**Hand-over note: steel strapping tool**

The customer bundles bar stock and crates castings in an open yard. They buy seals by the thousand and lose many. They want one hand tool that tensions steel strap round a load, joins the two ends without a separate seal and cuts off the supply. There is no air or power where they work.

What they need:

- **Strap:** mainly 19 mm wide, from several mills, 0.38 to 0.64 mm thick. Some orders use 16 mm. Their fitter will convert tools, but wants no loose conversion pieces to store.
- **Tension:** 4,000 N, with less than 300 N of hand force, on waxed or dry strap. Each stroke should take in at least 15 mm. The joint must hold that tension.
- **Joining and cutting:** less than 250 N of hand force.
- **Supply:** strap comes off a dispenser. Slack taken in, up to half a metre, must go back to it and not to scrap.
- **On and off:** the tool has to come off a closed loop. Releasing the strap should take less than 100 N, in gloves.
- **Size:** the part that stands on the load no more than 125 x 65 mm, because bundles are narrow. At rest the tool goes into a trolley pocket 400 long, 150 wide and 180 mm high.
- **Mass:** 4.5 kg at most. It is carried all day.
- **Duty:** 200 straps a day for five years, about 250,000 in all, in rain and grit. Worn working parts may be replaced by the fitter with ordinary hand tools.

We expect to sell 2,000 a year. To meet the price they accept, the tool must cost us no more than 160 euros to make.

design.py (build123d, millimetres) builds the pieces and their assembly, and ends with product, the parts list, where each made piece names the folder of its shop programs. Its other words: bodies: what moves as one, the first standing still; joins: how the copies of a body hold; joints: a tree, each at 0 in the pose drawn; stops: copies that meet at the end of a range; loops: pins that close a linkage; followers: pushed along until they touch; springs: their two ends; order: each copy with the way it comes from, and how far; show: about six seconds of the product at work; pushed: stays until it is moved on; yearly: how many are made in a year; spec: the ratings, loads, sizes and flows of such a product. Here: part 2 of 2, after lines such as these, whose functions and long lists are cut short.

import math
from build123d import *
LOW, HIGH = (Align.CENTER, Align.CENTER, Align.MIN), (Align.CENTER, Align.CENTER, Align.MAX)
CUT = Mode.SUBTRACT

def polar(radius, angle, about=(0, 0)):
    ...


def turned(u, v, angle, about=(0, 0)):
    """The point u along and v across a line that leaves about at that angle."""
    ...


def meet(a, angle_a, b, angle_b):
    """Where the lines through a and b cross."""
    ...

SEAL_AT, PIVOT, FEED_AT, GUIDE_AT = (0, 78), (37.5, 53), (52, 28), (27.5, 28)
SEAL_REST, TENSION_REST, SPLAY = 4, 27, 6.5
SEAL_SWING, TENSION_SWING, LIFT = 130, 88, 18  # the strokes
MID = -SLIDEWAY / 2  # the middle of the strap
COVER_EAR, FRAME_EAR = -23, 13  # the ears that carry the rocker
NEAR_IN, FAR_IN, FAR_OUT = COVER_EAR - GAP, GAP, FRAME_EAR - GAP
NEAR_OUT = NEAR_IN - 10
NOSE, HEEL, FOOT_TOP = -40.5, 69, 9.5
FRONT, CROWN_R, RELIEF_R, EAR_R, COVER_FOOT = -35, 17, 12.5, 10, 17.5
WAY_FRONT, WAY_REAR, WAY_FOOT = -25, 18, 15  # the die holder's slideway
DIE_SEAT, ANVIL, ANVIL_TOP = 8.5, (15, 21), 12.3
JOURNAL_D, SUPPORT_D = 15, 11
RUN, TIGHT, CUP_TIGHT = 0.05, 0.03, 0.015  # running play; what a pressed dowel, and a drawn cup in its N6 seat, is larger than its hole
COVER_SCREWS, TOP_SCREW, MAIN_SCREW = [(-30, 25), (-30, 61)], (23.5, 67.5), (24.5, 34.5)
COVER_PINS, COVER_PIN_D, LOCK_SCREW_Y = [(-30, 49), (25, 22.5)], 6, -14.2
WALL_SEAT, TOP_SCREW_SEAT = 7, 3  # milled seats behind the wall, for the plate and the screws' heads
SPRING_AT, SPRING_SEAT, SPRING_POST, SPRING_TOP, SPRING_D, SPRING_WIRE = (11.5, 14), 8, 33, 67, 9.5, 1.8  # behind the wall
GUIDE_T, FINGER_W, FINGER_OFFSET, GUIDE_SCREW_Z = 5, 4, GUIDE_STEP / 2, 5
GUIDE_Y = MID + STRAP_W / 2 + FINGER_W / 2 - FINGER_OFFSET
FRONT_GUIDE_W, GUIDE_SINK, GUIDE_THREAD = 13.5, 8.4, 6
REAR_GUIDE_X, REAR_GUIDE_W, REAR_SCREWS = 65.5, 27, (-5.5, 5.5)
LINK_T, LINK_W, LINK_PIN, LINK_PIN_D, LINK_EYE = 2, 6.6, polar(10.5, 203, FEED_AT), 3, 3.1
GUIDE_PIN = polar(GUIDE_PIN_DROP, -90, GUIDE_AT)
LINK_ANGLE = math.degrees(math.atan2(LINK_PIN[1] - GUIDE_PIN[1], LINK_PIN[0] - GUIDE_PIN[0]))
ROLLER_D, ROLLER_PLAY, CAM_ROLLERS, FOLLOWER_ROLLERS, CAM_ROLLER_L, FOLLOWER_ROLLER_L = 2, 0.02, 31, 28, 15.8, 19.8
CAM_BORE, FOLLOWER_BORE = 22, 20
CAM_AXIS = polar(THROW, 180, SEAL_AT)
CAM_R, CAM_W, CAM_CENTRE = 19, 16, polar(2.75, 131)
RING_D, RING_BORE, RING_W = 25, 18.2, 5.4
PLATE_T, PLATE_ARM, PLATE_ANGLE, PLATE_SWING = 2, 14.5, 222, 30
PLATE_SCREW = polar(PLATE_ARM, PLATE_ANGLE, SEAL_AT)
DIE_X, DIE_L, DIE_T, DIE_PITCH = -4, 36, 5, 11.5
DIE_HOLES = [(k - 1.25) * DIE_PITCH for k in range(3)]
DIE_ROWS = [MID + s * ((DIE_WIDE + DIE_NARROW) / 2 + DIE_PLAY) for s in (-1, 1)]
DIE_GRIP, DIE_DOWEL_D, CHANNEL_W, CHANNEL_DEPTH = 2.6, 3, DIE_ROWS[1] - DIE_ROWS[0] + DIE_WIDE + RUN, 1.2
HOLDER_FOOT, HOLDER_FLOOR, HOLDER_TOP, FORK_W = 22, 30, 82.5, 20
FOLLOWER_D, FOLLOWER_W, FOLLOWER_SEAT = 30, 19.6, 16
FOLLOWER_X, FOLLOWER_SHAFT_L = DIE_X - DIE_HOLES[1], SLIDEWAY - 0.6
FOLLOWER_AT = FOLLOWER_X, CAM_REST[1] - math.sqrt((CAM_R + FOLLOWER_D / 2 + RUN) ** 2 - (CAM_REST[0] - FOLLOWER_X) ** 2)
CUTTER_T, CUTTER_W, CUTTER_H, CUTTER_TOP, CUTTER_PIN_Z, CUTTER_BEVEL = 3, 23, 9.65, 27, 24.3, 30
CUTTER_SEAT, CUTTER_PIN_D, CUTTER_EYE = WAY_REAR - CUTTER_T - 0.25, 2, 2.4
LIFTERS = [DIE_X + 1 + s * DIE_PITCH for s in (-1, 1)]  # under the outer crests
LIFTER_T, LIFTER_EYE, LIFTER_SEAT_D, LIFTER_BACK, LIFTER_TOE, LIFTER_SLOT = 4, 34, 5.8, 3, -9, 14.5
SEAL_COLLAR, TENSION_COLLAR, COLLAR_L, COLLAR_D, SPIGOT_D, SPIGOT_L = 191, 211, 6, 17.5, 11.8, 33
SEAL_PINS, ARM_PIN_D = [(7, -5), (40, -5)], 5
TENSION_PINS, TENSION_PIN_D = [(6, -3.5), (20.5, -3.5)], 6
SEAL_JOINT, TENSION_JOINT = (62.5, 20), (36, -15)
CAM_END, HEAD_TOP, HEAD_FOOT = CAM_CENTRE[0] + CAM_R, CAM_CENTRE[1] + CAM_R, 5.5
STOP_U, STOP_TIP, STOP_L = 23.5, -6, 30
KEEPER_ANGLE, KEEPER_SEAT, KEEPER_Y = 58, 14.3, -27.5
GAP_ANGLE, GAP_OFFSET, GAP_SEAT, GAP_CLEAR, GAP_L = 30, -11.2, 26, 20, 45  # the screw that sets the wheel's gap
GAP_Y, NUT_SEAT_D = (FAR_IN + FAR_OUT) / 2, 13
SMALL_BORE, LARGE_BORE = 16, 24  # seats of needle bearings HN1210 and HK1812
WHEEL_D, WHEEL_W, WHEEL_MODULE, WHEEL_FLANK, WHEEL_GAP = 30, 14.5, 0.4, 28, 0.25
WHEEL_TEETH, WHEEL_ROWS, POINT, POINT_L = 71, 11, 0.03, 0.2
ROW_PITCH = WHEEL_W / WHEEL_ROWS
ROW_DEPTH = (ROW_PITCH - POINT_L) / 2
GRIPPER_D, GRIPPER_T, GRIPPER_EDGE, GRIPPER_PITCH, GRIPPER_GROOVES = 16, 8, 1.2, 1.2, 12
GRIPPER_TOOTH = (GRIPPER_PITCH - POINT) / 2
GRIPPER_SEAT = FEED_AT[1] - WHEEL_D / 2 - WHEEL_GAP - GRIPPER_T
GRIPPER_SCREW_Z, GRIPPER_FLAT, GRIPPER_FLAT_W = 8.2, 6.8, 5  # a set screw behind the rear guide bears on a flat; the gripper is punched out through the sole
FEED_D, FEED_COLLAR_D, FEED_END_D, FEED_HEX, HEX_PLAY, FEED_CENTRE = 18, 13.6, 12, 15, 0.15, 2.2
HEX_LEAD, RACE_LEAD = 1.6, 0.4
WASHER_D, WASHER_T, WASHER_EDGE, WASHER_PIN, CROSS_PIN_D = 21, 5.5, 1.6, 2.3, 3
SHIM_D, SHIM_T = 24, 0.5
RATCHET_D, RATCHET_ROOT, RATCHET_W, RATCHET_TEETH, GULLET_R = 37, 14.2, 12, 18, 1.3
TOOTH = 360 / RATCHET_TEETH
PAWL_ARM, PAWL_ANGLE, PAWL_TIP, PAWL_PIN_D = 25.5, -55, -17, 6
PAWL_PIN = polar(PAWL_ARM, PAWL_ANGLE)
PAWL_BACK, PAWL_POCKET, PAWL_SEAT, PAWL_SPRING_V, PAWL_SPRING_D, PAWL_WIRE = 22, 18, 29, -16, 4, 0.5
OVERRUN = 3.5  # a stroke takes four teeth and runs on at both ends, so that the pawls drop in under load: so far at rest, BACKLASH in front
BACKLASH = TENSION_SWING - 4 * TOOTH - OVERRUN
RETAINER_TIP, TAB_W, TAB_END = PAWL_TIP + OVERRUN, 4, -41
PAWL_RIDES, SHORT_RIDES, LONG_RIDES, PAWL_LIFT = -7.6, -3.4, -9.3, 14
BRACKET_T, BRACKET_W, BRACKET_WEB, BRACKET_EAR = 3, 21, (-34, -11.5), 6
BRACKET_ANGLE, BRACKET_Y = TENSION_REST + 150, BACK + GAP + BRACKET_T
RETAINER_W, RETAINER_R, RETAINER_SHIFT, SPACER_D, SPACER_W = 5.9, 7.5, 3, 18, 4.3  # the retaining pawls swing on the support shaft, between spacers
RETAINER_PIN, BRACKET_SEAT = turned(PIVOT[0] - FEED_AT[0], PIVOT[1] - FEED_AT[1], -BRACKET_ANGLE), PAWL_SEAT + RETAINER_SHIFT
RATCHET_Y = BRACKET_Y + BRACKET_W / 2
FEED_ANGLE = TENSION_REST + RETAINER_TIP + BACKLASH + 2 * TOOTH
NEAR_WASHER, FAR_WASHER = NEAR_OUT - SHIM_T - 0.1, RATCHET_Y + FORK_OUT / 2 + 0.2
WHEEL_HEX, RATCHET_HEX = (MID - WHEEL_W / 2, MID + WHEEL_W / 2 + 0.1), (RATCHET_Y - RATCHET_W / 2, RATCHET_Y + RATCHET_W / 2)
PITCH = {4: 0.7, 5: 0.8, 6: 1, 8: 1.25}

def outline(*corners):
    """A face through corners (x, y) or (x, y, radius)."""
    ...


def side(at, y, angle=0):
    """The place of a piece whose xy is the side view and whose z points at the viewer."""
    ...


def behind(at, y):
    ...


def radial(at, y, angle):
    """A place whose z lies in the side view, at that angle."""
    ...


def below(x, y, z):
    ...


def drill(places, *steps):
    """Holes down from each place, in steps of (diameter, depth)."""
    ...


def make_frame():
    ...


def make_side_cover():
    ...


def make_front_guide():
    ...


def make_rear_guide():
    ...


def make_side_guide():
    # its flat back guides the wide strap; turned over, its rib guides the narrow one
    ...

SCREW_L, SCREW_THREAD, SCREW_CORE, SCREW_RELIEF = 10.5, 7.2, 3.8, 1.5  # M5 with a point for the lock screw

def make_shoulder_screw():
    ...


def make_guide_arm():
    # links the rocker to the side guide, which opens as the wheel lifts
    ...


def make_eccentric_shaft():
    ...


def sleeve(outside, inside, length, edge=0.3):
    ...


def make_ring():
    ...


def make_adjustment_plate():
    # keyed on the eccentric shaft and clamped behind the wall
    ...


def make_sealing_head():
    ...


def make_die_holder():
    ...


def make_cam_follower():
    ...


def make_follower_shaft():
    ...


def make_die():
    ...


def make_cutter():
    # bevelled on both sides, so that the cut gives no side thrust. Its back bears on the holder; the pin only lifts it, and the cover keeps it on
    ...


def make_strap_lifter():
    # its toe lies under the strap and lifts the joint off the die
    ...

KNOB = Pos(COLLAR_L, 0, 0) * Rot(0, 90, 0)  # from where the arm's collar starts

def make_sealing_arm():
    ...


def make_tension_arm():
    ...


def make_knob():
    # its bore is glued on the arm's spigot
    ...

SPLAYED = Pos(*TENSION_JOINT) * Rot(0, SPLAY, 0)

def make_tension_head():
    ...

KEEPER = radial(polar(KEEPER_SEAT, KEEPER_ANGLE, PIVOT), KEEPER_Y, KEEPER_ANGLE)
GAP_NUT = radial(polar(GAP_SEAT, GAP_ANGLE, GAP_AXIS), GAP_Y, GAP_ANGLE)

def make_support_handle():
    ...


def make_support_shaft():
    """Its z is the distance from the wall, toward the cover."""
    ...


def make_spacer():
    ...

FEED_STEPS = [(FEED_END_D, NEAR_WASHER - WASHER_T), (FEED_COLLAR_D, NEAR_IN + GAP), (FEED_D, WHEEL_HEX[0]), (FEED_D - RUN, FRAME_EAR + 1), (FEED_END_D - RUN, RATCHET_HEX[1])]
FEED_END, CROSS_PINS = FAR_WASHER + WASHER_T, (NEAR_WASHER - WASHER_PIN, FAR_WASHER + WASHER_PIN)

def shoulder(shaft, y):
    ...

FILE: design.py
def make_feed_shaft():
    with BuildPart() as shaft:
        for (d, start), end in zip(FEED_STEPS, [y for _, y in FEED_STEPS[1:]] + [FEED_END]):
            with Locations((0, 0, -start)):
                Cylinder(d / 2, end - start, align=HIGH)
        ends = shaft.edges().filter_by(GeomType.CIRCLE).sort_by(Axis.Z)
        chamfer([ends[0], ends[-1]], 0.5)
        chamfer([shoulder(shaft, y) for y in (WHEEL_HEX[0], RATCHET_HEX[1])], HEX_LEAD)
        for start, end in (WHEEL_HEX, RATCHET_HEX):
            with BuildSketch(Plane.XY.offset(-end)):
                Circle(FEED_D)
                RegularPolygon((FEED_HEX - HEX_PLAY) / 2, 6, major_radius=False, mode=CUT)
            extrude(amount=end - start, mode=CUT)
        chamfer(shoulder(shaft, WHEEL_HEX[1]), RACE_LEAD)
        with Locations(*[Pos(0, 0, -y) * Rot(0, 90, 0) for y in CROSS_PINS]):
            Hole(CROSS_PIN_D / 2)
        with Locations((0, 0, WASHER_T - NEAR_WASHER)):
            Cone(0, FEED_CENTRE, FEED_CENTRE, align=HIGH, mode=CUT)
    return shaft.part

def make_feed_wheel():
    tip, deep = WHEEL_D / 2, 2.25 * WHEEL_MODULE
    root = POINT / 2 + deep * math.tan(math.radians(WHEEL_FLANK))
    tooth = [(tip - deep, -root), (tip, -POINT / 2), (tip, POINT / 2), (tip - deep, root)]
    with BuildPart() as wheel:
        with BuildSketch():
            Polygon(*[turned(*p, k * 360 / WHEEL_TEETH) for k in range(WHEEL_TEETH) for p in tooth], align=None)
            RegularPolygon(FEED_HEX / 2, 6, major_radius=False, mode=CUT)
        extrude(amount=WHEEL_W / 2, both=True)
        with BuildSketch(Plane.XZ):
            with Locations((tip + POINT, 0)), GridLocations(0, ROW_PITCH, 1, WHEEL_ROWS + 1):
                RegularPolygon(ROW_DEPTH + POINT, 4)
        revolve(axis=Axis.Z, mode=CUT)
    return wheel.part


GRIPPER_KEY = radial((GRIPPER_FLAT, GRIPPER_SCREW_Z - GRIPPER_SEAT), 0, 0)


def make_gripper():
    with BuildPart() as gripper:
        Cylinder(GRIPPER_D / 2 - RUN, GRIPPER_T, align=LOW)
        chamfer(gripper.edges().sort_by(Axis.Z)[-1], GRIPPER_EDGE)  # lead-in for the strap
        for plane in (Plane.XZ, Plane.YZ):
            with BuildSketch(plane):
                with Locations((0, GRIPPER_T)), GridLocations(GRIPPER_PITCH, 0, GRIPPER_GROOVES, 1):
                    RegularPolygon(GRIPPER_TOOTH, 4)
            extrude(amount=GRIPPER_D, both=True, mode=CUT)
        with Locations(GRIPPER_KEY):
            Box(GRIPPER_D, GRIPPER_FLAT_W, GRIPPER_D, align=LOW, mode=CUT)
    return gripper.part


def make_end_washer():
    with BuildPart() as washer:
        Cylinder(WASHER_D / 2, WASHER_T, align=LOW)
        chamfer(washer.edges().sort_by(Axis.Z)[-1], WASHER_EDGE)
        Hole(FEED_END_D / 2 + RUN)
        with Locations(Pos(0, 0, WASHER_PIN) * Rot(0, 90, 0)):
            Hole(CROSS_PIN_D / 2)
    return washer.part


def make_thin_washer():
    return sleeve(SHIM_D, FEED_END_D + 0.3, SHIM_T, 0)


# Ratchet

def ratchet_outline():
    teeth = [k * TOOTH for k in range(RATCHET_TEETH)]
    return outline(*[c for a in teeth for c in ((*polar(RATCHET_ROOT, a), GULLET_R), polar(RATCHET_D / 2, a), polar(RATCHET_D / 2, a + 2))])


def make_ratchet_wheel():
    with BuildPart() as wheel:
        with BuildSketch():
            add(ratchet_outline())
            RegularPolygon(FEED_HEX / 2, 6, major_radius=False, mode=CUT)
        extrude(amount=RATCHET_W / 2, both=True)
    return wheel.part


PAWL_SPRING = Pos(PAWL_POCKET, PAWL_SPRING_V) * Rot(0, 90, 0)
RETAINER_SPRING = Pos(RETAINER_SHIFT, 0) * PAWL_SPRING
HANDLE_POCKET, LONG_POCKET, SHORT_POCKET = [(Pos(*pin) * Rot(0, 0, rides)).inverse() * spring for pin, rides, spring in
                                            ((PAWL_PIN, PAWL_RIDES, PAWL_SPRING), (RETAINER_PIN, LONG_RIDES, RETAINER_SPRING), (RETAINER_PIN, SHORT_RIDES, RETAINER_SPRING))]


def pawl(tip, heel, pin, bore, width, pocket):
    """About its pin. The heel's last corner lies on the pawl's back."""
    shape = outline((*turned(RATCHET_ROOT + 0.2, -0.03, tip), GULLET_R - 0.1), (*turned(18.4, -6.4, tip), 2.6), *heel, (*meet(turned(0, -0.03, tip), tip, heel[-1], 90), 0.8))
    with BuildPart() as part:
        extrude(Pos(-pin[0], -pin[1]) * shape, width / 2, both=True)
        Hole(bore / 2 + RUN)
        with Locations(pocket):
            Cylinder(PAWL_SPRING_D / 2 + 0.1, 8, align=LOW, mode=CUT)
    return part.part


def retaining_pawl(tip, pocket):
    # the tab stands above the holder: with the load taken on the handle, a finger lifts the pawl to let the strap back
    boss, back = [polar(RETAINER_R / math.cos(math.radians(40)), a, RETAINER_PIN) for a in (165, 245)], PAWL_BACK + RETAINER_SHIFT
    heel = [*[(*p, RETAINER_R - 0.1) for p in boss], (*meet(boss[1], 15, (back - TAB_W, 0), 90), 2.6), (back - TAB_W, TAB_END, 1.5), (back, TAB_END, 1.5)]
    return pawl(tip, heel, RETAINER_PIN, SUPPORT_D, RETAINER_W, pocket)


def make_handle_pawl():
    return pawl(PAWL_TIP, [(*polar(20, -68), 4), (16, -30, 5), (PAWL_BACK, -22, 5)], PAWL_PIN, PAWL_PIN_D, RATCHET_W, HANDLE_POCKET)


def make_long_pawl():
    return retaining_pawl(RETAINER_TIP, LONG_POCKET)


def make_short_pawl():
    return retaining_pawl(RETAINER_TIP - TOOTH / 2, SHORT_POCKET)


BEND_START, BRACKET_HOLE = BRACKET_SEAT - BRACKET_T, FEED_D + 0.4


def on_bracket(x, z):
    return turned(x - FEED_AT[0], z - FEED_AT[1], -BRACKET_ANGLE)


def bracket_plate():
    return outline((BEND_START, BRACKET_WEB[0]), (BEND_START, BRACKET_WEB[1]), (20, BRACKET_WEB[1], 3), (*on_bracket(37, 13), 6), (*on_bracket(68, 13), 6),
                   (*on_bracket(68, 48), 6), (0, BRACKET_WEB[0], 6))


def make_pawl_holder():
    # it lies on both shafts and seats the retaining pawls' springs
    t, (v0, v1) = BRACKET_T, BRACKET_WEB
    with BuildPart() as holder:
        with BuildSketch(Plane.XZ.offset(-v1)):
            add(outline((BRACKET_EAR, -BRACKET_W - t), (BRACKET_SEAT + t, -BRACKET_W - t, 2 * t), (BRACKET_SEAT + t, t, 2 * t), (20, t), (20, 0), (BRACKET_SEAT, 0, t),
                        (BRACKET_SEAT, -BRACKET_W, t), (BRACKET_EAR, -BRACKET_W)))
        extrude(amount=v1 - v0)
        fillet(holder.edges().filter_by(Axis.Z).group_by(Axis.X)[0], 6)
        extrude(bracket_plate(), t)
        drill([Pos(0, 0, t)], (BRACKET_HOLE, t))
        with Locations(RETAINER_PIN):
            Hole(SUPPORT_D / 2 + RUN)
    return holder.part


def make_support_spring():
    return sleeve(SPRING_D, SPRING_D - 2 * SPRING_WIRE, SPRING_TOP - SPRING_SEAT, 0)


def make_pawl_spring():
    return sleeve(PAWL_SPRING_D, PAWL_SPRING_D - 2 * PAWL_WIRE, PAWL_SEAT - PAWL_POCKET, 0)


# Standard parts

def socket(z, across_flats, depth):
    with BuildSketch(Plane.XY.offset(z)) as hexagon:
        RegularPolygon(across_flats / 2, 6, major_radius=False)
    extrude(hexagon.sketch, -depth, mode=CUT)


def shank(d, length):
    Cylinder(d / 2, length, align=HIGH)
    chamfer(edges().sort_by(Axis.Z)[0], min(0.12 * d, 0.6))


def cap_screw(d, length):
    head, key = {4: (7, 3), 6: (10, 5), 8: (13, 6)}[d]
    with BuildPart() as screw:
        shank(d, length)
        Cylinder(head / 2, d, align=LOW)
        chamfer(screw.edges().sort_by(Axis.Z)[-1], 0.1 * d)
        socket(d, key, 0.55 * d)
    return screw.part


def set_screw(d, length):
    with BuildPart() as screw:
        shank(d, length)
        socket(0, d / 2, 0.6 * d)
    return screw.part


def button_screw():
    with BuildPart() as screw:
        shank(6, 14)
        Cylinder(5.25, 3.3, align=LOW)
        fillet(screw.edges().sort_by(Axis.Z)[-1], 2.8)
        socket(3.3, 4, 2.1)
    return screw.part


SUNK_HEAD = 8.96  # ISO 10642, M4


def countersunk_screw():
    with BuildPart() as screw:
        shank(4, 10)
        Cone(2, SUNK_HEAD / 2, SUNK_HEAD / 2 - 2, align=HIGH)
        socket(0, 2.5, 1.76)
    return screw.part

def nut():
    with BuildPart() as part:
        with BuildSketch():
            RegularPolygon(5, 6, major_radius=False)
            Circle(3, mode=CUT)
        extrude(amount=5.2)
        add(sleeve(11.6, 0, 5.2, 0.8), mode=Mode.INTERSECT)
    return part.part

def dowel(d, length):
    return sleeve(d, 0, length, 0.08 * d)


def roll_pin(d, length):
    with BuildPart() as pin:
        Cylinder(d / 2, length)
        chamfer(pin.edges().filter_by(GeomType.CIRCLE), 0.1 * d)
        Hole(0.3 * d)
        with Locations((0, -d / 2, 0)):
            Box(0.12 * d, d, length, mode=CUT)
    return pin.part


def needle_bearing(bore, outside, length, needle, count):
    """A drawn cup and its needles, about their middle."""
    wall, middle = (outside - bore) / 2 - needle, (bore + needle) / 2
    with BuildPart() as cup:
        Cylinder(outside / 2, length)
        fillet(cup.edges().filter_by(GeomType.CIRCLE), 0.8 * wall)
        Cylinder(outside / 2 - wall, length - 2 * wall, mode=CUT)
        Hole(bore / 2 + 0.2 * needle)
    with BuildPart() as needles:
        Cylinder(middle + 0.25 * needle, length - 2 * wall - 0.2)
        Hole(middle - 0.2 * needle)
        with PolarLocations(middle, count):
            Cylinder(needle / 2 - 0.01, length - 2 * wall - 0.4 * needle - 0.6)
    return cup.part, needles.part


def roller_ring(bore, count, length):
    """The places of a full set of rollers, about their middle."""
    return [Pos(0, 0, -length / 2) * place for place in PolarLocations((bore - ROLLER_D - ROLLER_PLAY / 2) / 2, count)]


SEALING = side(CAM_AXIS, MID, SEAL_REST)
TENSION = side(FEED_AT, RATCHET_Y, TENSION_REST)
RETAINING = side(FEED_AT, RATCHET_Y, BRACKET_ANGLE)
ARMS = [SEALING * Pos(*SEAL_JOINT), TENSION * SPLAYED]
RETAINERS = [RETAINING * Pos(0, 0, s * RATCHET_W / 4) for s in (1, -1)]
PAWL_SPRINGS = [TENSION * PAWL_SPRING, *[place * RETAINER_SPRING for place in RETAINERS]]
STOP_SCREW = SEALING * Pos(STOP_U, 0, 0) * Rot(-90, 0, 0)
UPPER_DIES = [Pos(DIE_X, y, HOLDER_FOOT) * Rot(0, 180, 0) for y in DIE_ROWS]
DIES = [Pos(DIE_X, MID, DIE_SEAT), *UPPER_DIES]
END_ON = Rot(0, 90, 0) * Rot(0, 0, 90)

if __name__ == "__main__":
    knob, die, ring, lifter = make_knob(), make_die(), make_ring(), make_strap_lifter()
    end_washer, spacer, pawl_spring = make_end_washer(), make_spacer(), make_pawl_spring()
    cam_roller, follower_roller = dowel(ROLLER_D, CAM_ROLLER_L), dowel(ROLLER_D, FOLLOWER_ROLLER_L)
    small_cup, small_needles = needle_bearing(FEED_END_D, SMALL_BORE, 10, 1.5, 28)
    large_cup, large_needles = needle_bearing(FEED_D, LARGE_BORE, 12, 2, 24)
    m6_screw, m6_nut, die_screw, dowel_3 = cap_screw(6, 14), nut(), cap_screw(4, 6), dowel(3, 10)
    guide_screw = Pos(0, 0, (SUNK_HEAD - GUIDE_SINK) / 2) * countersunk_screw()
    assembly = Compound(children=[
        Location() * make_frame(),  # Frame-1
        Location() * make_side_cover(),  # Side cover-1
        behind(COVER_SCREWS[0], WALL_SEAT) * button_screw(),  # Button screw-1
        behind(COVER_SCREWS[1], WALL_SEAT) * m6_screw,  # Cover screw-1
        behind(TOP_SCREW, TOP_SCREW_SEAT) * m6_screw,  # Cover screw-2
        behind(MAIN_SCREW, WALL_SEAT) * cap_screw(8, 16),  # Main screw-1
        *[side(p, 0) * roll_pin(COVER_PIN_D, 16) for p in COVER_PINS],  # Cover pin
        Pos(NOSE, GUIDE_Y, 0) * END_ON * make_front_guide(),  # Front guide-1
        radial((NOSE, GUIDE_SCREW_Z), GUIDE_Y, 180) * guide_screw,  # Guide screw-1
        Pos(REAR_GUIDE_X, GUIDE_Y, 0) * END_ON * make_rear_guide(),  # Rear guide-1
        *[radial((REAR_GUIDE_X + GUIDE_T, GUIDE_SCREW_Z), GUIDE_Y + y, 0) * guide_screw for y in REAR_SCREWS],  # Guide screw
        Pos(FEED_AT[0], MID, GRIPPER_SEAT) * make_gripper(),  # Gripper-1
        radial((FEED_AT[0] + GRIPPER_FLAT + 6, GRIPPER_SCREW_Z), MID, 0) * set_screw(4, 6),  # Gripper screw-1
        *[place * die for place in DIES],  # Die
        *[place * below(x, 0, -DIE_GRIP) * die_screw for place in DIES for x in DIE_HOLES[::2]],  # Die screw
        *[place * Pos(DIE_HOLES[1], 0, -6.5) * dowel_3 for place in DIES],  # Die dowel
        Location() * make_die_holder(),  # Die holder-1
        Pos(CUTTER_SEAT + CUTTER_T, MID, CUTTER_TOP - CUTTER_H) * Rot(0, 0, 180) * END_ON * make_cutter(),  # Cutter-1
        radial((WAY_REAR - 5.3, CUTTER_PIN_Z), MID, 0) * roll_pin(CUTTER_PIN_D, 10),  # Cutter pin-1
        *[Pos(x - LIFTER_T / 2, 0, 0) * END_ON * lifter for x in LIFTERS],  # Strap lifter
        side(FOLLOWER_AT, -0.3) * make_follower_shaft(),  # Follower shaft-1
        side(FOLLOWER_AT, MID + FOLLOWER_W / 2) * make_cam_follower(),  # Cam follower-1
        *[side(FOLLOWER_AT, MID) * place * follower_roller for place in roller_ring(FOLLOWER_BORE, FOLLOWER_ROLLERS, FOLLOWER_ROLLER_L)],  # Follower roller
        side(SEAL_AT, 0) * make_eccentric_shaft(),  # Eccentric shaft-1
        *[side(CAM_AXIS, MID + s * (CAM_W + RING_W + 0.1) / 2 + RING_W / 2) * ring for s in (1, -1)],  # Ring
        side(SEAL_AT, WALL_SEAT + PLATE_T) * make_adjustment_plate(),  # Adjustment plate-1
        behind(PLATE_SCREW, WALL_SEAT + PLATE_T) * sleeve(12, 6.4, 1.6, 0),  # Washer-1
        behind(PLATE_SCREW, WALL_SEAT + PLATE_T + 1.6) * cap_screw(6, 10),  # Adjustment screw-1
        SEALING * make_sealing_head(),  # Sealing head-1
        *[SEALING * place * cam_roller for place in roller_ring(CAM_BORE, CAM_ROLLERS, CAM_ROLLER_L)],  # Cam roller
        STOP_SCREW * Pos(0, 0, STOP_TIP + STOP_L) * set_screw(6, STOP_L),  # Stop screw-1
        STOP_SCREW * below(0, 0, HEAD_FOOT) * m6_nut,  # Nut-1
        ARMS[0] * make_sealing_arm(),  # Sealing arm-1
        ARMS[1] * make_tension_arm(),  # Tension arm-1
        *[ARMS[0] * Pos(p) * roll_pin(ARM_PIN_D, 14) for p in SEAL_PINS],  # Arm pin
        *[ARMS[1] * Pos(p) * roll_pin(TENSION_PIN_D, 14) for p in TENSION_PINS],  # Tension arm pin
        *[place * Pos(collar, 0, 0) * KNOB * knob for place, collar in zip(ARMS, (SEAL_COLLAR, TENSION_COLLAR))],  # Knob
        Location() * make_support_handle(),  # Support handle-1
        side(PIVOT, 0, KEEPER_ANGLE) * make_support_shaft(),  # Support shaft-1
        KEEPER * cap_screw(4, 10),  # Keeper screw-1
        Pos(*SPRING_AT, SPRING_SEAT) * make_support_spring(),  # Support spring-1
        GAP_NUT * Pos(0, 0, GAP_L - GAP_SEAT - RELIEF_R) * set_screw(6, GAP_L),  # Gap screw-1
        GAP_NUT * m6_nut,  # Nut-2
        side(FEED_AT, (NEAR_IN + NEAR_OUT) / 2) * small_cup,  # Small bearing cup-1
        side(FEED_AT, (NEAR_IN + NEAR_OUT) / 2) * small_needles,  # Small bearing needles-1
        side(FEED_AT, GAP_Y) * large_cup,  # Large bearing cup-1
        side(FEED_AT, GAP_Y) * large_needles,  # Large bearing needles-1
        side(FEED_AT, 0, FEED_ANGLE) * make_feed_shaft(),  # Feed shaft-1
        side(FEED_AT, MID, FEED_ANGLE) * make_feed_wheel(),  # Feed wheel-1
        side(FEED_AT, RATCHET_Y, FEED_ANGLE) * make_ratchet_wheel(),  # Ratchet wheel-1
        side(FEED_AT, NEAR_OUT) * make_thin_washer(),  # Thin washer-1
        side(FEED_AT, NEAR_WASHER, FEED_ANGLE) * end_washer,  # End washer-1
        side(FEED_AT, FAR_WASHER, FEED_ANGLE) * Rot(180, 0, 0) * end_washer,  # End washer-2
        *[radial(FEED_AT, y, FEED_ANGLE) * roll_pin(CROSS_PIN_D, 20) for y in CROSS_PINS],  # Cross pin
        TENSION * make_tension_head(),  # Tension head-1
        TENSION * Pos(*PAWL_PIN) * Rot(0, 0, PAWL_RIDES) * make_handle_pawl(),  # Handle pawl-1
        TENSION * Pos(*PAWL_PIN, -10) * dowel(PAWL_PIN_D, 20),  # Handle pawl pin-1
        side(FEED_AT, BRACKET_Y, BRACKET_ANGLE) * make_pawl_holder(),  # Pawl holder-1
        RETAINERS[0] * Pos(*RETAINER_PIN) * Rot(0, 0, LONG_RIDES) * make_long_pawl(),  # Long pawl-1
        RETAINERS[1] * Pos(*RETAINER_PIN) * Rot(0, 0, SHORT_RIDES) * make_short_pawl(),  # Short pawl-1
        *[RETAINING * Pos(*RETAINER_PIN, s * (RATCHET_W + SPACER_W + 0.1) / 2 - SPACER_W / 2) * spacer for s in (1, -1)],  # Spacer
        *[place * pawl_spring for place in PAWL_SPRINGS],  # Pawl spring
        side(GUIDE_AT, NEAR_IN) * make_side_guide(),  # Side guide-1
        side(GUIDE_AT, COVER_EAR, -25) * make_shoulder_screw(),  # Shoulder screw-1
        below(GUIDE_AT[0], LOCK_SCREW_Y, GUIDE_AT[1] - SCREW_CORE / 2 - 8) * set_screw(4, 8),  # Lock screw-1
        side(GUIDE_PIN, NEAR_IN + LINK_T + 0.1, LINK_ANGLE) * make_guide_arm(),  # Guide arm-1
        side(GUIDE_PIN, NEAR_IN + LINK_T + 0.1) * dowel_3,  # Guide pin-1
        side(LINK_PIN, NEAR_IN + LINK_T + 0.1) * dowel_3,  # Link pin-1
    ])

# Bar of 42CrMo4 is bought quenched and tempered; castings and forgings of 42CrMo4 and C45 are treated so before they are cut, as part of their first step
ALLOY, CASE, TOOL = "alloy steel 42CrMo4", "case-hardening steel 16MnCr5", "tool steel O1"
BLACK, POWDER = "blackened steel", "#202022 paint"
MADE = {
    "Frame": (ALLOY, "zinc steel"), "Side cover": (ALLOY, "zinc steel"), "Support handle": (ALLOY, POWDER), "Sealing arm": ("steel C45", POWDER),
    "Tension arm": ("steel C45", POWDER),
    "Knob": ("bakelite", "black plastic"), "Sealing head": (CASE, BLACK), "Tension head": (ALLOY, BLACK), "Die holder": (ALLOY, BLACK),
    "Die": (TOOL, BLACK), "Cutter": (TOOL, BLACK), "Feed wheel": (TOOL, BLACK), "Gripper": (TOOL, BLACK), "Cam follower": ("bearing steel 100Cr6", "ground steel"),
    "Follower shaft": ("bearing steel 100Cr6", "ground steel"), "Eccentric shaft": (CASE, BLACK), "Feed shaft": (CASE, BLACK), "Support shaft": (ALLOY, BLACK),
    "Ratchet wheel": (CASE, BLACK), "Handle pawl": (ALLOY, BLACK), "Long pawl": (ALLOY, BLACK), "Short pawl": (ALLOY, BLACK), "Ring": ("steel C45", BLACK), "Spacer": (ALLOY, BLACK),
    "Front guide": ("steel C45", "grey steel"), "Rear guide": ("steel C45", "grey steel"), "Side guide": ("steel C45", BLACK), "Strap lifter": ("steel C45", BLACK),
    "Shoulder screw": (ALLOY, BLACK), "End washer": ("free-cutting steel 11SMnPb30", BLACK), "Thin washer": ("spring steel", "bright steel"),
    "Pawl holder": ("structural steel S355", BLACK), "Adjustment plate": ("structural steel S355", BLACK), "Guide arm": ("structural steel S355", BLACK),
    "Support spring": ("spring steel", BLACK), "Pawl spring": ("spring steel", BLACK)}
# Die, guide, gripper, keeper and lock screws are set with thread lock
SCREWS = {"Cover screw": "ISO4762 M6x14", "Button screw": "ISO7380 M6x14", "Main screw": "ISO4762 M8x16", "Adjustment screw": "ISO4762 M6x10",
          "Die screw": "ISO4762 M4x6", "Keeper screw": "ISO4762 M4x10", "Guide screw": "ISO10642 M4x10", "Stop screw": "ISO4026 M6x30",
          "Gap screw": "ISO4026 M6x45", "Lock screw": "ISO4026 M4x8", "Gripper screw": "ISO4026 M4x6", "Nut": "ISO4032 M6", "Washer": "ISO7089 M6"}
ROLL_PINS = {"Cover pin": "6 x 16", "Arm pin": "5 x 14", "Tension arm pin": "6 x 14", "Cross pin": "3 x 20", "Cutter pin": "2 x 10"}
DOWELS = {"Die dowel": "3 m6 x 10", "Link pin": "3 m6 x 10", "Guide pin": "3 m6 x 10", "Handle pawl pin": "6 m6 x 20"}
ROLLERS = {"Cam roller": CAM_ROLLER_L, "Follower roller": FOLLOWER_ROLLER_L}
BEARINGS = {"Small": "HN1210, full complement, 12 x 16 x 10", "Large": "HK1812, 18 x 24 x 12"}
UP, DOWN, NEAR, FAR, AHEAD, REAR = [0, 0, 1], [0, 0, -1], [0, -1, 0], [0, 1, 0], [-1, 0, 0], [1, 0, 0]


def way(place):
    return place.z_axis.direction


def tapped(place, d, start, end, male=False):
    return [{"male": male, "d": d, "pitch": PITCH[d], "from": (place * Pos(0, 0, -start)).position, "to": (place * Pos(0, 0, -end)).position}]


THREADS = {"Support handle": tapped(GAP_NUT, 6, GAP_CLEAR, 34), "Sealing head": tapped(Pos(STOP_U, 0, 0) * Rot(90, 0, 0), 6, HEAD_FOOT, 22),
           "Side cover": tapped(side(GUIDE_AT, COVER_EAR), 5, 0, 9.5), "Shoulder screw": tapped(Location(), 5, SCREW_RELIEF, SCREW_THREAD, True)}


def copies(name, *numbers):
    return [f"{name}-{k}" for k in numbers]


def bearing(name):
    return [f"{name} bearing cup-1", f"{name} bearing needles-1"]


def put(names, source=None, travel=60):
    return {"put": [names] if isinstance(names, str) else names, **({"from": source, "travel": travel} if source else {})}


def pack(name, count):
    """Rollers are laid into grease one by one."""
    return [put(copy, NEAR) for copy in copies(name, *range(1, count + 1))]


def group(name, *steps):
    return {"group": name, "steps": steps}


def hinge(name, on, moves, place, **more):
    return {"name": name, "type": "hinge", "on": on, "moves": moves, "at": place.position, "axis": NEAR, **more}


IDLE, PAWL_CLEAR, PAWL_DROP = OVERRUN + BACKLASH, -PAWL_LIFT - PAWL_RIDES, -1 - PAWL_RIDES
CROSS, MESH, OPEN = way(radial(FEED_AT, 0, FEED_ANGLE)), way(radial(FEED_AT, 0, TENSION_REST - 45)), -way(PAWL_SPRINGS[1])

product = {
    "name": "Sealless steel strapping tool",
    "yearly": 2000,
    "pieces": {
        **{name: {"folder": name.lower().replace(" ", "_"), "material": material, "finish": finish, "threads": THREADS.get(name, [])} for name, (material, finish) in MADE.items()},
        **{name: {"bought": size, "finish": BLACK} for name, size in SCREWS.items()},
        **{name: {"bought": f"slotted spring pin ISO 8752 {size}, heavy duty", "material": "spring steel", "finish": BLACK} for name, size in ROLL_PINS.items()},
        **{name: {"bought": f"hardened dowel pin {size}, steel, ISO 8734", "material": "hardened steel, 60 HRC", "finish": BLACK} for name, size in DOWELS.items()},
        **{name: {"bought": f"needle roller {ROLLER_D} x {length}, DIN 5402-3", "material": "bearing steel 100Cr6", "finish": "bright steel"} for name, length in ROLLERS.items()},
        **{f"{name} bearing {part}": {"bought": f"drawn cup needle bearing {size}", "material": material, "finish": "bright steel"} for name, size in BEARINGS.items()
           for part, material in (("cup", "case-hardened sheet steel"), ("needles", "bearing steel 100Cr6"))},
    },
    # Rollers, needles, rings, spacers, the thin washer and the follower's shaft are free to turn; each counts with the body that carries it
    "bodies": {
        "frame": ["Frame-1"],
        "eccentric": ["Eccentric shaft-1", "Adjustment plate-1", "Ring-1", "Ring-2", *copies("Cam roller", *range(1, CAM_ROLLERS + 1))],
        "sealing handle": ["Sealing head-1", "Stop screw-1", "Nut-1", "Sealing arm-1", "Arm pin-1", "Arm pin-2", "Knob-1"],
        "die holder": ["Die holder-1", "Die-2", "Die-3", *copies("Die screw", 3, 4, 5, 6), "Die dowel-2", "Die dowel-3", "Cutter-1", "Cutter pin-1", "Strap lifter-1",
                       "Strap lifter-2", "Follower shaft-1", *copies("Follower roller", *range(1, FOLLOWER_ROLLERS + 1))],
        "follower": ["Cam follower-1"],
        "rocker": ["Support handle-1", "Support shaft-1", "Keeper screw-1", "Gap screw-1", "Nut-2", "Small bearing cup-1", "Large bearing cup-1",
                   "Pawl holder-1", "Spacer-1", "Spacer-2", "Pawl spring-2", "Pawl spring-3"],
        "feed": ["Feed shaft-1", "Feed wheel-1", "Ratchet wheel-1", "Thin washer-1", "End washer-1", "End washer-2", "Cross pin-1", "Cross pin-2", "Small bearing needles-1",
                 "Large bearing needles-1"],
        "tension handle": ["Tension head-1", "Handle pawl pin-1", "Pawl spring-1", "Tension arm-1", "Tension arm pin-1", "Tension arm pin-2", "Knob-2"],
        "handle pawl": ["Handle pawl-1"], "long pawl": ["Long pawl-1"], "short pawl": ["Short pawl-1"],
        "side guide": ["Side guide-1"], "guide arm": ["Guide arm-1", "Guide pin-1", "Link pin-1"]},

    "joins": [[a, b, "press"] for a, b in [
        *[(pin, part) for pin in copies("Cover pin", 1, 2) for part in ("Frame-1", "Side cover-1")],
        *[(pin, part) for pin in copies("Arm pin", 1, 2) for part in ("Sealing arm-1", "Sealing head-1")],
        *[(pin, part) for pin in copies("Tension arm pin", 1, 2) for part in ("Tension arm-1", "Tension head-1")],
        *[(f"Cross pin-{k}", part) for k in (1, 2) for part in ("Feed shaft-1", f"End washer-{k}")],
        ("Die dowel-1", "Frame-1"), ("Die dowel-2", "Die holder-1"), ("Die dowel-3", "Die holder-1"), ("Cutter pin-1", "Die holder-1"),
        ("Small bearing cup-1", "Support handle-1"), ("Large bearing cup-1", "Support handle-1"), ("Link pin-1", "Guide arm-1"), ("Guide pin-1", "Guide arm-1"),
        ("Handle pawl pin-1", "Tension head-1")]] + [["Knob-1", "Sealing arm-1", "glue"], ["Knob-2", "Tension arm-1", "glue"]],
    "joints": [
        # The slot gives 60 degrees, and the plate is moved on its hexagon for the whole 180. It can be set with the handle anywhere, which then
        # rocks a little on its stop screw; here the handle is raised first
        hinge("depth", "frame", "eccentric", side(SEAL_AT, MID), range=[-PLATE_SWING, PLATE_SWING], after={"seal": 60}, holds_by=["Washer-1", "Adjustment plate-1"]),
        hinge("seal", "eccentric", "sealing handle", SEALING, range=[0, SEAL_SWING], holds_by="hand"),
        # The cam ends the dies' stroke at 4.7, more or less the depth setting; the range runs on to where the cutter would meet the anvil
        {"name": "dies", "type": "slide", "on": "frame", "moves": "die holder", "at": [FOLLOWER_X, MID, HOLDER_FOOT], "axis": DOWN, "range": [-RUN, CUTTER_TOP - CUTTER_H - ANVIL_TOP]},
        hinge("follower", "die holder", "follower", side(FOLLOWER_AT, MID)),
        hinge("lift", "frame", "rocker", side(PIVOT, MID), range=[0, LIFT]),
        hinge("feed", "rocker", "feed", side(FEED_AT, MID)),
        hinge("tension", "rocker", "tension handle", TENSION, range=[0, TENSION_SWING], holds_by="hand"),
        # Its spring keeps the handle pawl on the teeth, over which it clicks on the way back
        hinge("handle pawl", "tension handle", "handle pawl", TENSION * Pos(*PAWL_PIN), range=[PAWL_CLEAR, PAWL_DROP], after={"tension": IDLE}),
        hinge("long pawl", "rocker", "long pawl", RETAINERS[0] * Pos(*RETAINER_PIN), range=[-PAWL_LIFT - LONG_RIDES, 1 - LONG_RIDES]),
        hinge("short pawl", "rocker", "short pawl", RETAINERS[1] * Pos(*RETAINER_PIN), range=[-PAWL_LIFT - SHORT_RIDES, 1 - SHORT_RIDES]),
        hinge("side guide", "frame", "side guide", side(GUIDE_AT, NEAR_IN), range=[0, 60]),
        hinge("guide arm", "side guide", "guide arm", side(GUIDE_PIN, NEAR_IN), range=[-67, 0])],
    "loops": [{"between": ["guide arm", "rocker"], "at": side(LINK_PIN, NEAR_IN).position, "axis": NEAR}],
    "stops": [{"joint": joint, "at": at, "between": [a + "-1", b + "-1"]} for joint, at, a, b in [
        ("seal", 0, "Stop screw", "Side cover"), ("seal", SEAL_SWING, "Sealing head", "Side cover"), ("lift", 0, "Gap screw", "Frame"), ("lift", LIFT, "Support handle", "Frame"),
        ("tension", 0, "Tension head", "Spacer"), ("tension", TENSION_SWING, "Tension head", "Spacer")]],
    "followers": [*[{"joint": "dies", "between": [copy, "Sealing head-1"], "pushed": True} for copy in ("Cam follower-1", "Die holder-1")],
                  *[{"joint": name.lower(), "between": [name + "-1", "Ratchet wheel-1"], "toward": 1} for name in ("Long pawl", "Short pawl")],
                  {"joint": "feed", "between": ["Ratchet wheel-1", "Handle pawl-1"], "pushed": True}],
    "springs": [{"copy": "Support spring-1", "from": ["frame", [*SPRING_AT, SPRING_SEAT]], "to": ["rocker", [*SPRING_AT, SPRING_TOP]]},
                *[{"copy": f"Pawl spring-{k}", "from": [seat, (place * Pos(0, 0, PAWL_SEAT - PAWL_POCKET)).position], "to": [body, place.position]} for k, place, seat, body
                  in zip((1, 2, 3), PAWL_SPRINGS, ("tension handle", "rocker", "rocker"), ("handle pawl", "long pawl", "short pawl"))]],
    "order": [
        put("Frame-1"), put("Gripper-1", UP), put("Gripper screw-1", REAR), put("Rear guide-1", REAR), put(copies("Guide screw", 2, 3), REAR),
        put("Front guide-1", AHEAD), put("Guide screw-1", AHEAD), put("Die dowel-1", UP), put("Die-1", UP), put(copies("Die screw", 1, 2), DOWN),
        {"put": copies("Strap lifter", 1, 2), "path": [[0, 0, 4], [0, -50, 0]]},
        put("Eccentric shaft-1", NEAR), put("Ring-1", NEAR),
        group("follower", put("Cam follower-1"), *pack("Follower roller", FOLLOWER_ROLLERS)),
        group("sealing handle", put("Sealing head-1"), *pack("Cam roller", CAM_ROLLERS), put("Stop screw-1", way(STOP_SCREW)), put("Nut-1", -way(STOP_SCREW)),
              put("Sealing arm-1", way(STOP_SCREW)), put(copies("Arm pin", 1, 2), NEAR), put("Knob-1", way(ARMS[0] * KNOB))),
        group("sealer", put("Die holder-1"), put(copies("Die dowel", 2, 3), DOWN), put("Die-2", DOWN), put("Die-3", DOWN), put(copies("Die screw", 3, 4, 5, 6), UP),
              put("Cutter pin-1", REAR), put("Cutter-1", REAR), put("@follower", UP), put("Follower shaft-1", NEAR), {"put": ["@sealing handle"], "path": [[8, 0, 0], [0, 0, 50]]}),
        put("@sealer", NEAR), put("Ring-2", NEAR), put("Side cover-1", NEAR), put(copies("Cover pin", 1, 2), FAR), put([*copies("Cover screw", 1, 2), "Button screw-1", "Main screw-1"], FAR),
        put("Adjustment plate-1", FAR), put("Washer-1", FAR), put("Adjustment screw-1", FAR), put("Support spring-1", UP),
        group("guide arm", put("Guide arm-1"), put(["Guide pin-1", "Link pin-1"], NEAR)),
        group("rocker", put("Support handle-1"), put(bearing("Small"), NEAR), put(bearing("Large"), FAR),
              {"put": ["@guide arm"], "path": [[0, 9, 0], [-40, 0, 0]]}, put("Feed wheel-1", DOWN), put("Feed shaft-1", FAR), put("Thin washer-1", NEAR), put("End washer-1", NEAR),
              put("Cross pin-1", CROSS), put("Gap screw-1", way(GAP_NUT)), put("Nut-2", way(GAP_NUT))),
        group("tension handle", put("Tension head-1"), put("Pawl spring-1", -way(PAWL_SPRINGS[0])), put("Handle pawl-1", -way(PAWL_SPRINGS[0])), put("Handle pawl pin-1", FAR),
              put("Ratchet wheel-1", -MESH), put("Tension arm-1", way(TENSION * Rot(-90, 0, 0))), put(copies("Tension arm pin", 1, 2), way(ARMS[1])), put("Knob-2", way(ARMS[1] * KNOB))),
        # A dummy shaft keeps ratchet wheel, tension handle and holder in line until the feed shaft pushes it out
        group("drive", put("Pawl holder-1"), put(copies("Pawl spring", 2, 3), OPEN), put(copies("Spacer", 1, 2), OPEN), put("Long pawl-1", OPEN), put("Short pawl-1", OPEN),
              put("Support shaft-1", FAR, 90), put("@tension handle", way(radial(FEED_AT, 0, BRACKET_ANGLE + 120)), 80)),
        put("@rocker", REAR, 100), put("@drive", FAR, 90), put("Keeper screw-1", way(KEEPER)), put("End washer-2", FAR), put("Cross pin-2", CROSS),
        put("Side guide-1", NEAR), put("Shoulder screw-1", NEAR), put("Lock screw-1", DOWN)],
    "show": [{"move": move, "seconds": seconds} for move, seconds in [
        ({"lift": LIFT}, 0.6), ({"lift": 0}, 0.5),
        *2 * [({"tension": IDLE, "handle pawl": PAWL_DROP}, 0.1), ({"tension": TENSION_SWING}, 0.7), ({"handle pawl": PAWL_CLEAR}, 0.1), ({"tension": 0}, 0.5), ({"handle pawl": 0}, 0.1)],
        ({"seal": SEAL_SWING}, 1.2), ({"seal": 0}, 1)]],
    "spec": {"grams": 3800,
             "work": [{"drive": "tension", "by": "arm", "out": "feed", "travel": 4 * TOOTH, "newtons": 4000 * WHEEL_D / 2},
                      {"drive": "seal", "by": "arm", "out": "dies", "travel": 4.5, "newtons": 13000}],
             "loads": [{"joint": "seal", "newtons": 400}, {"joint": "tension", "newtons": 400}, {"joint": "lift", "newtons": 250}]},
}
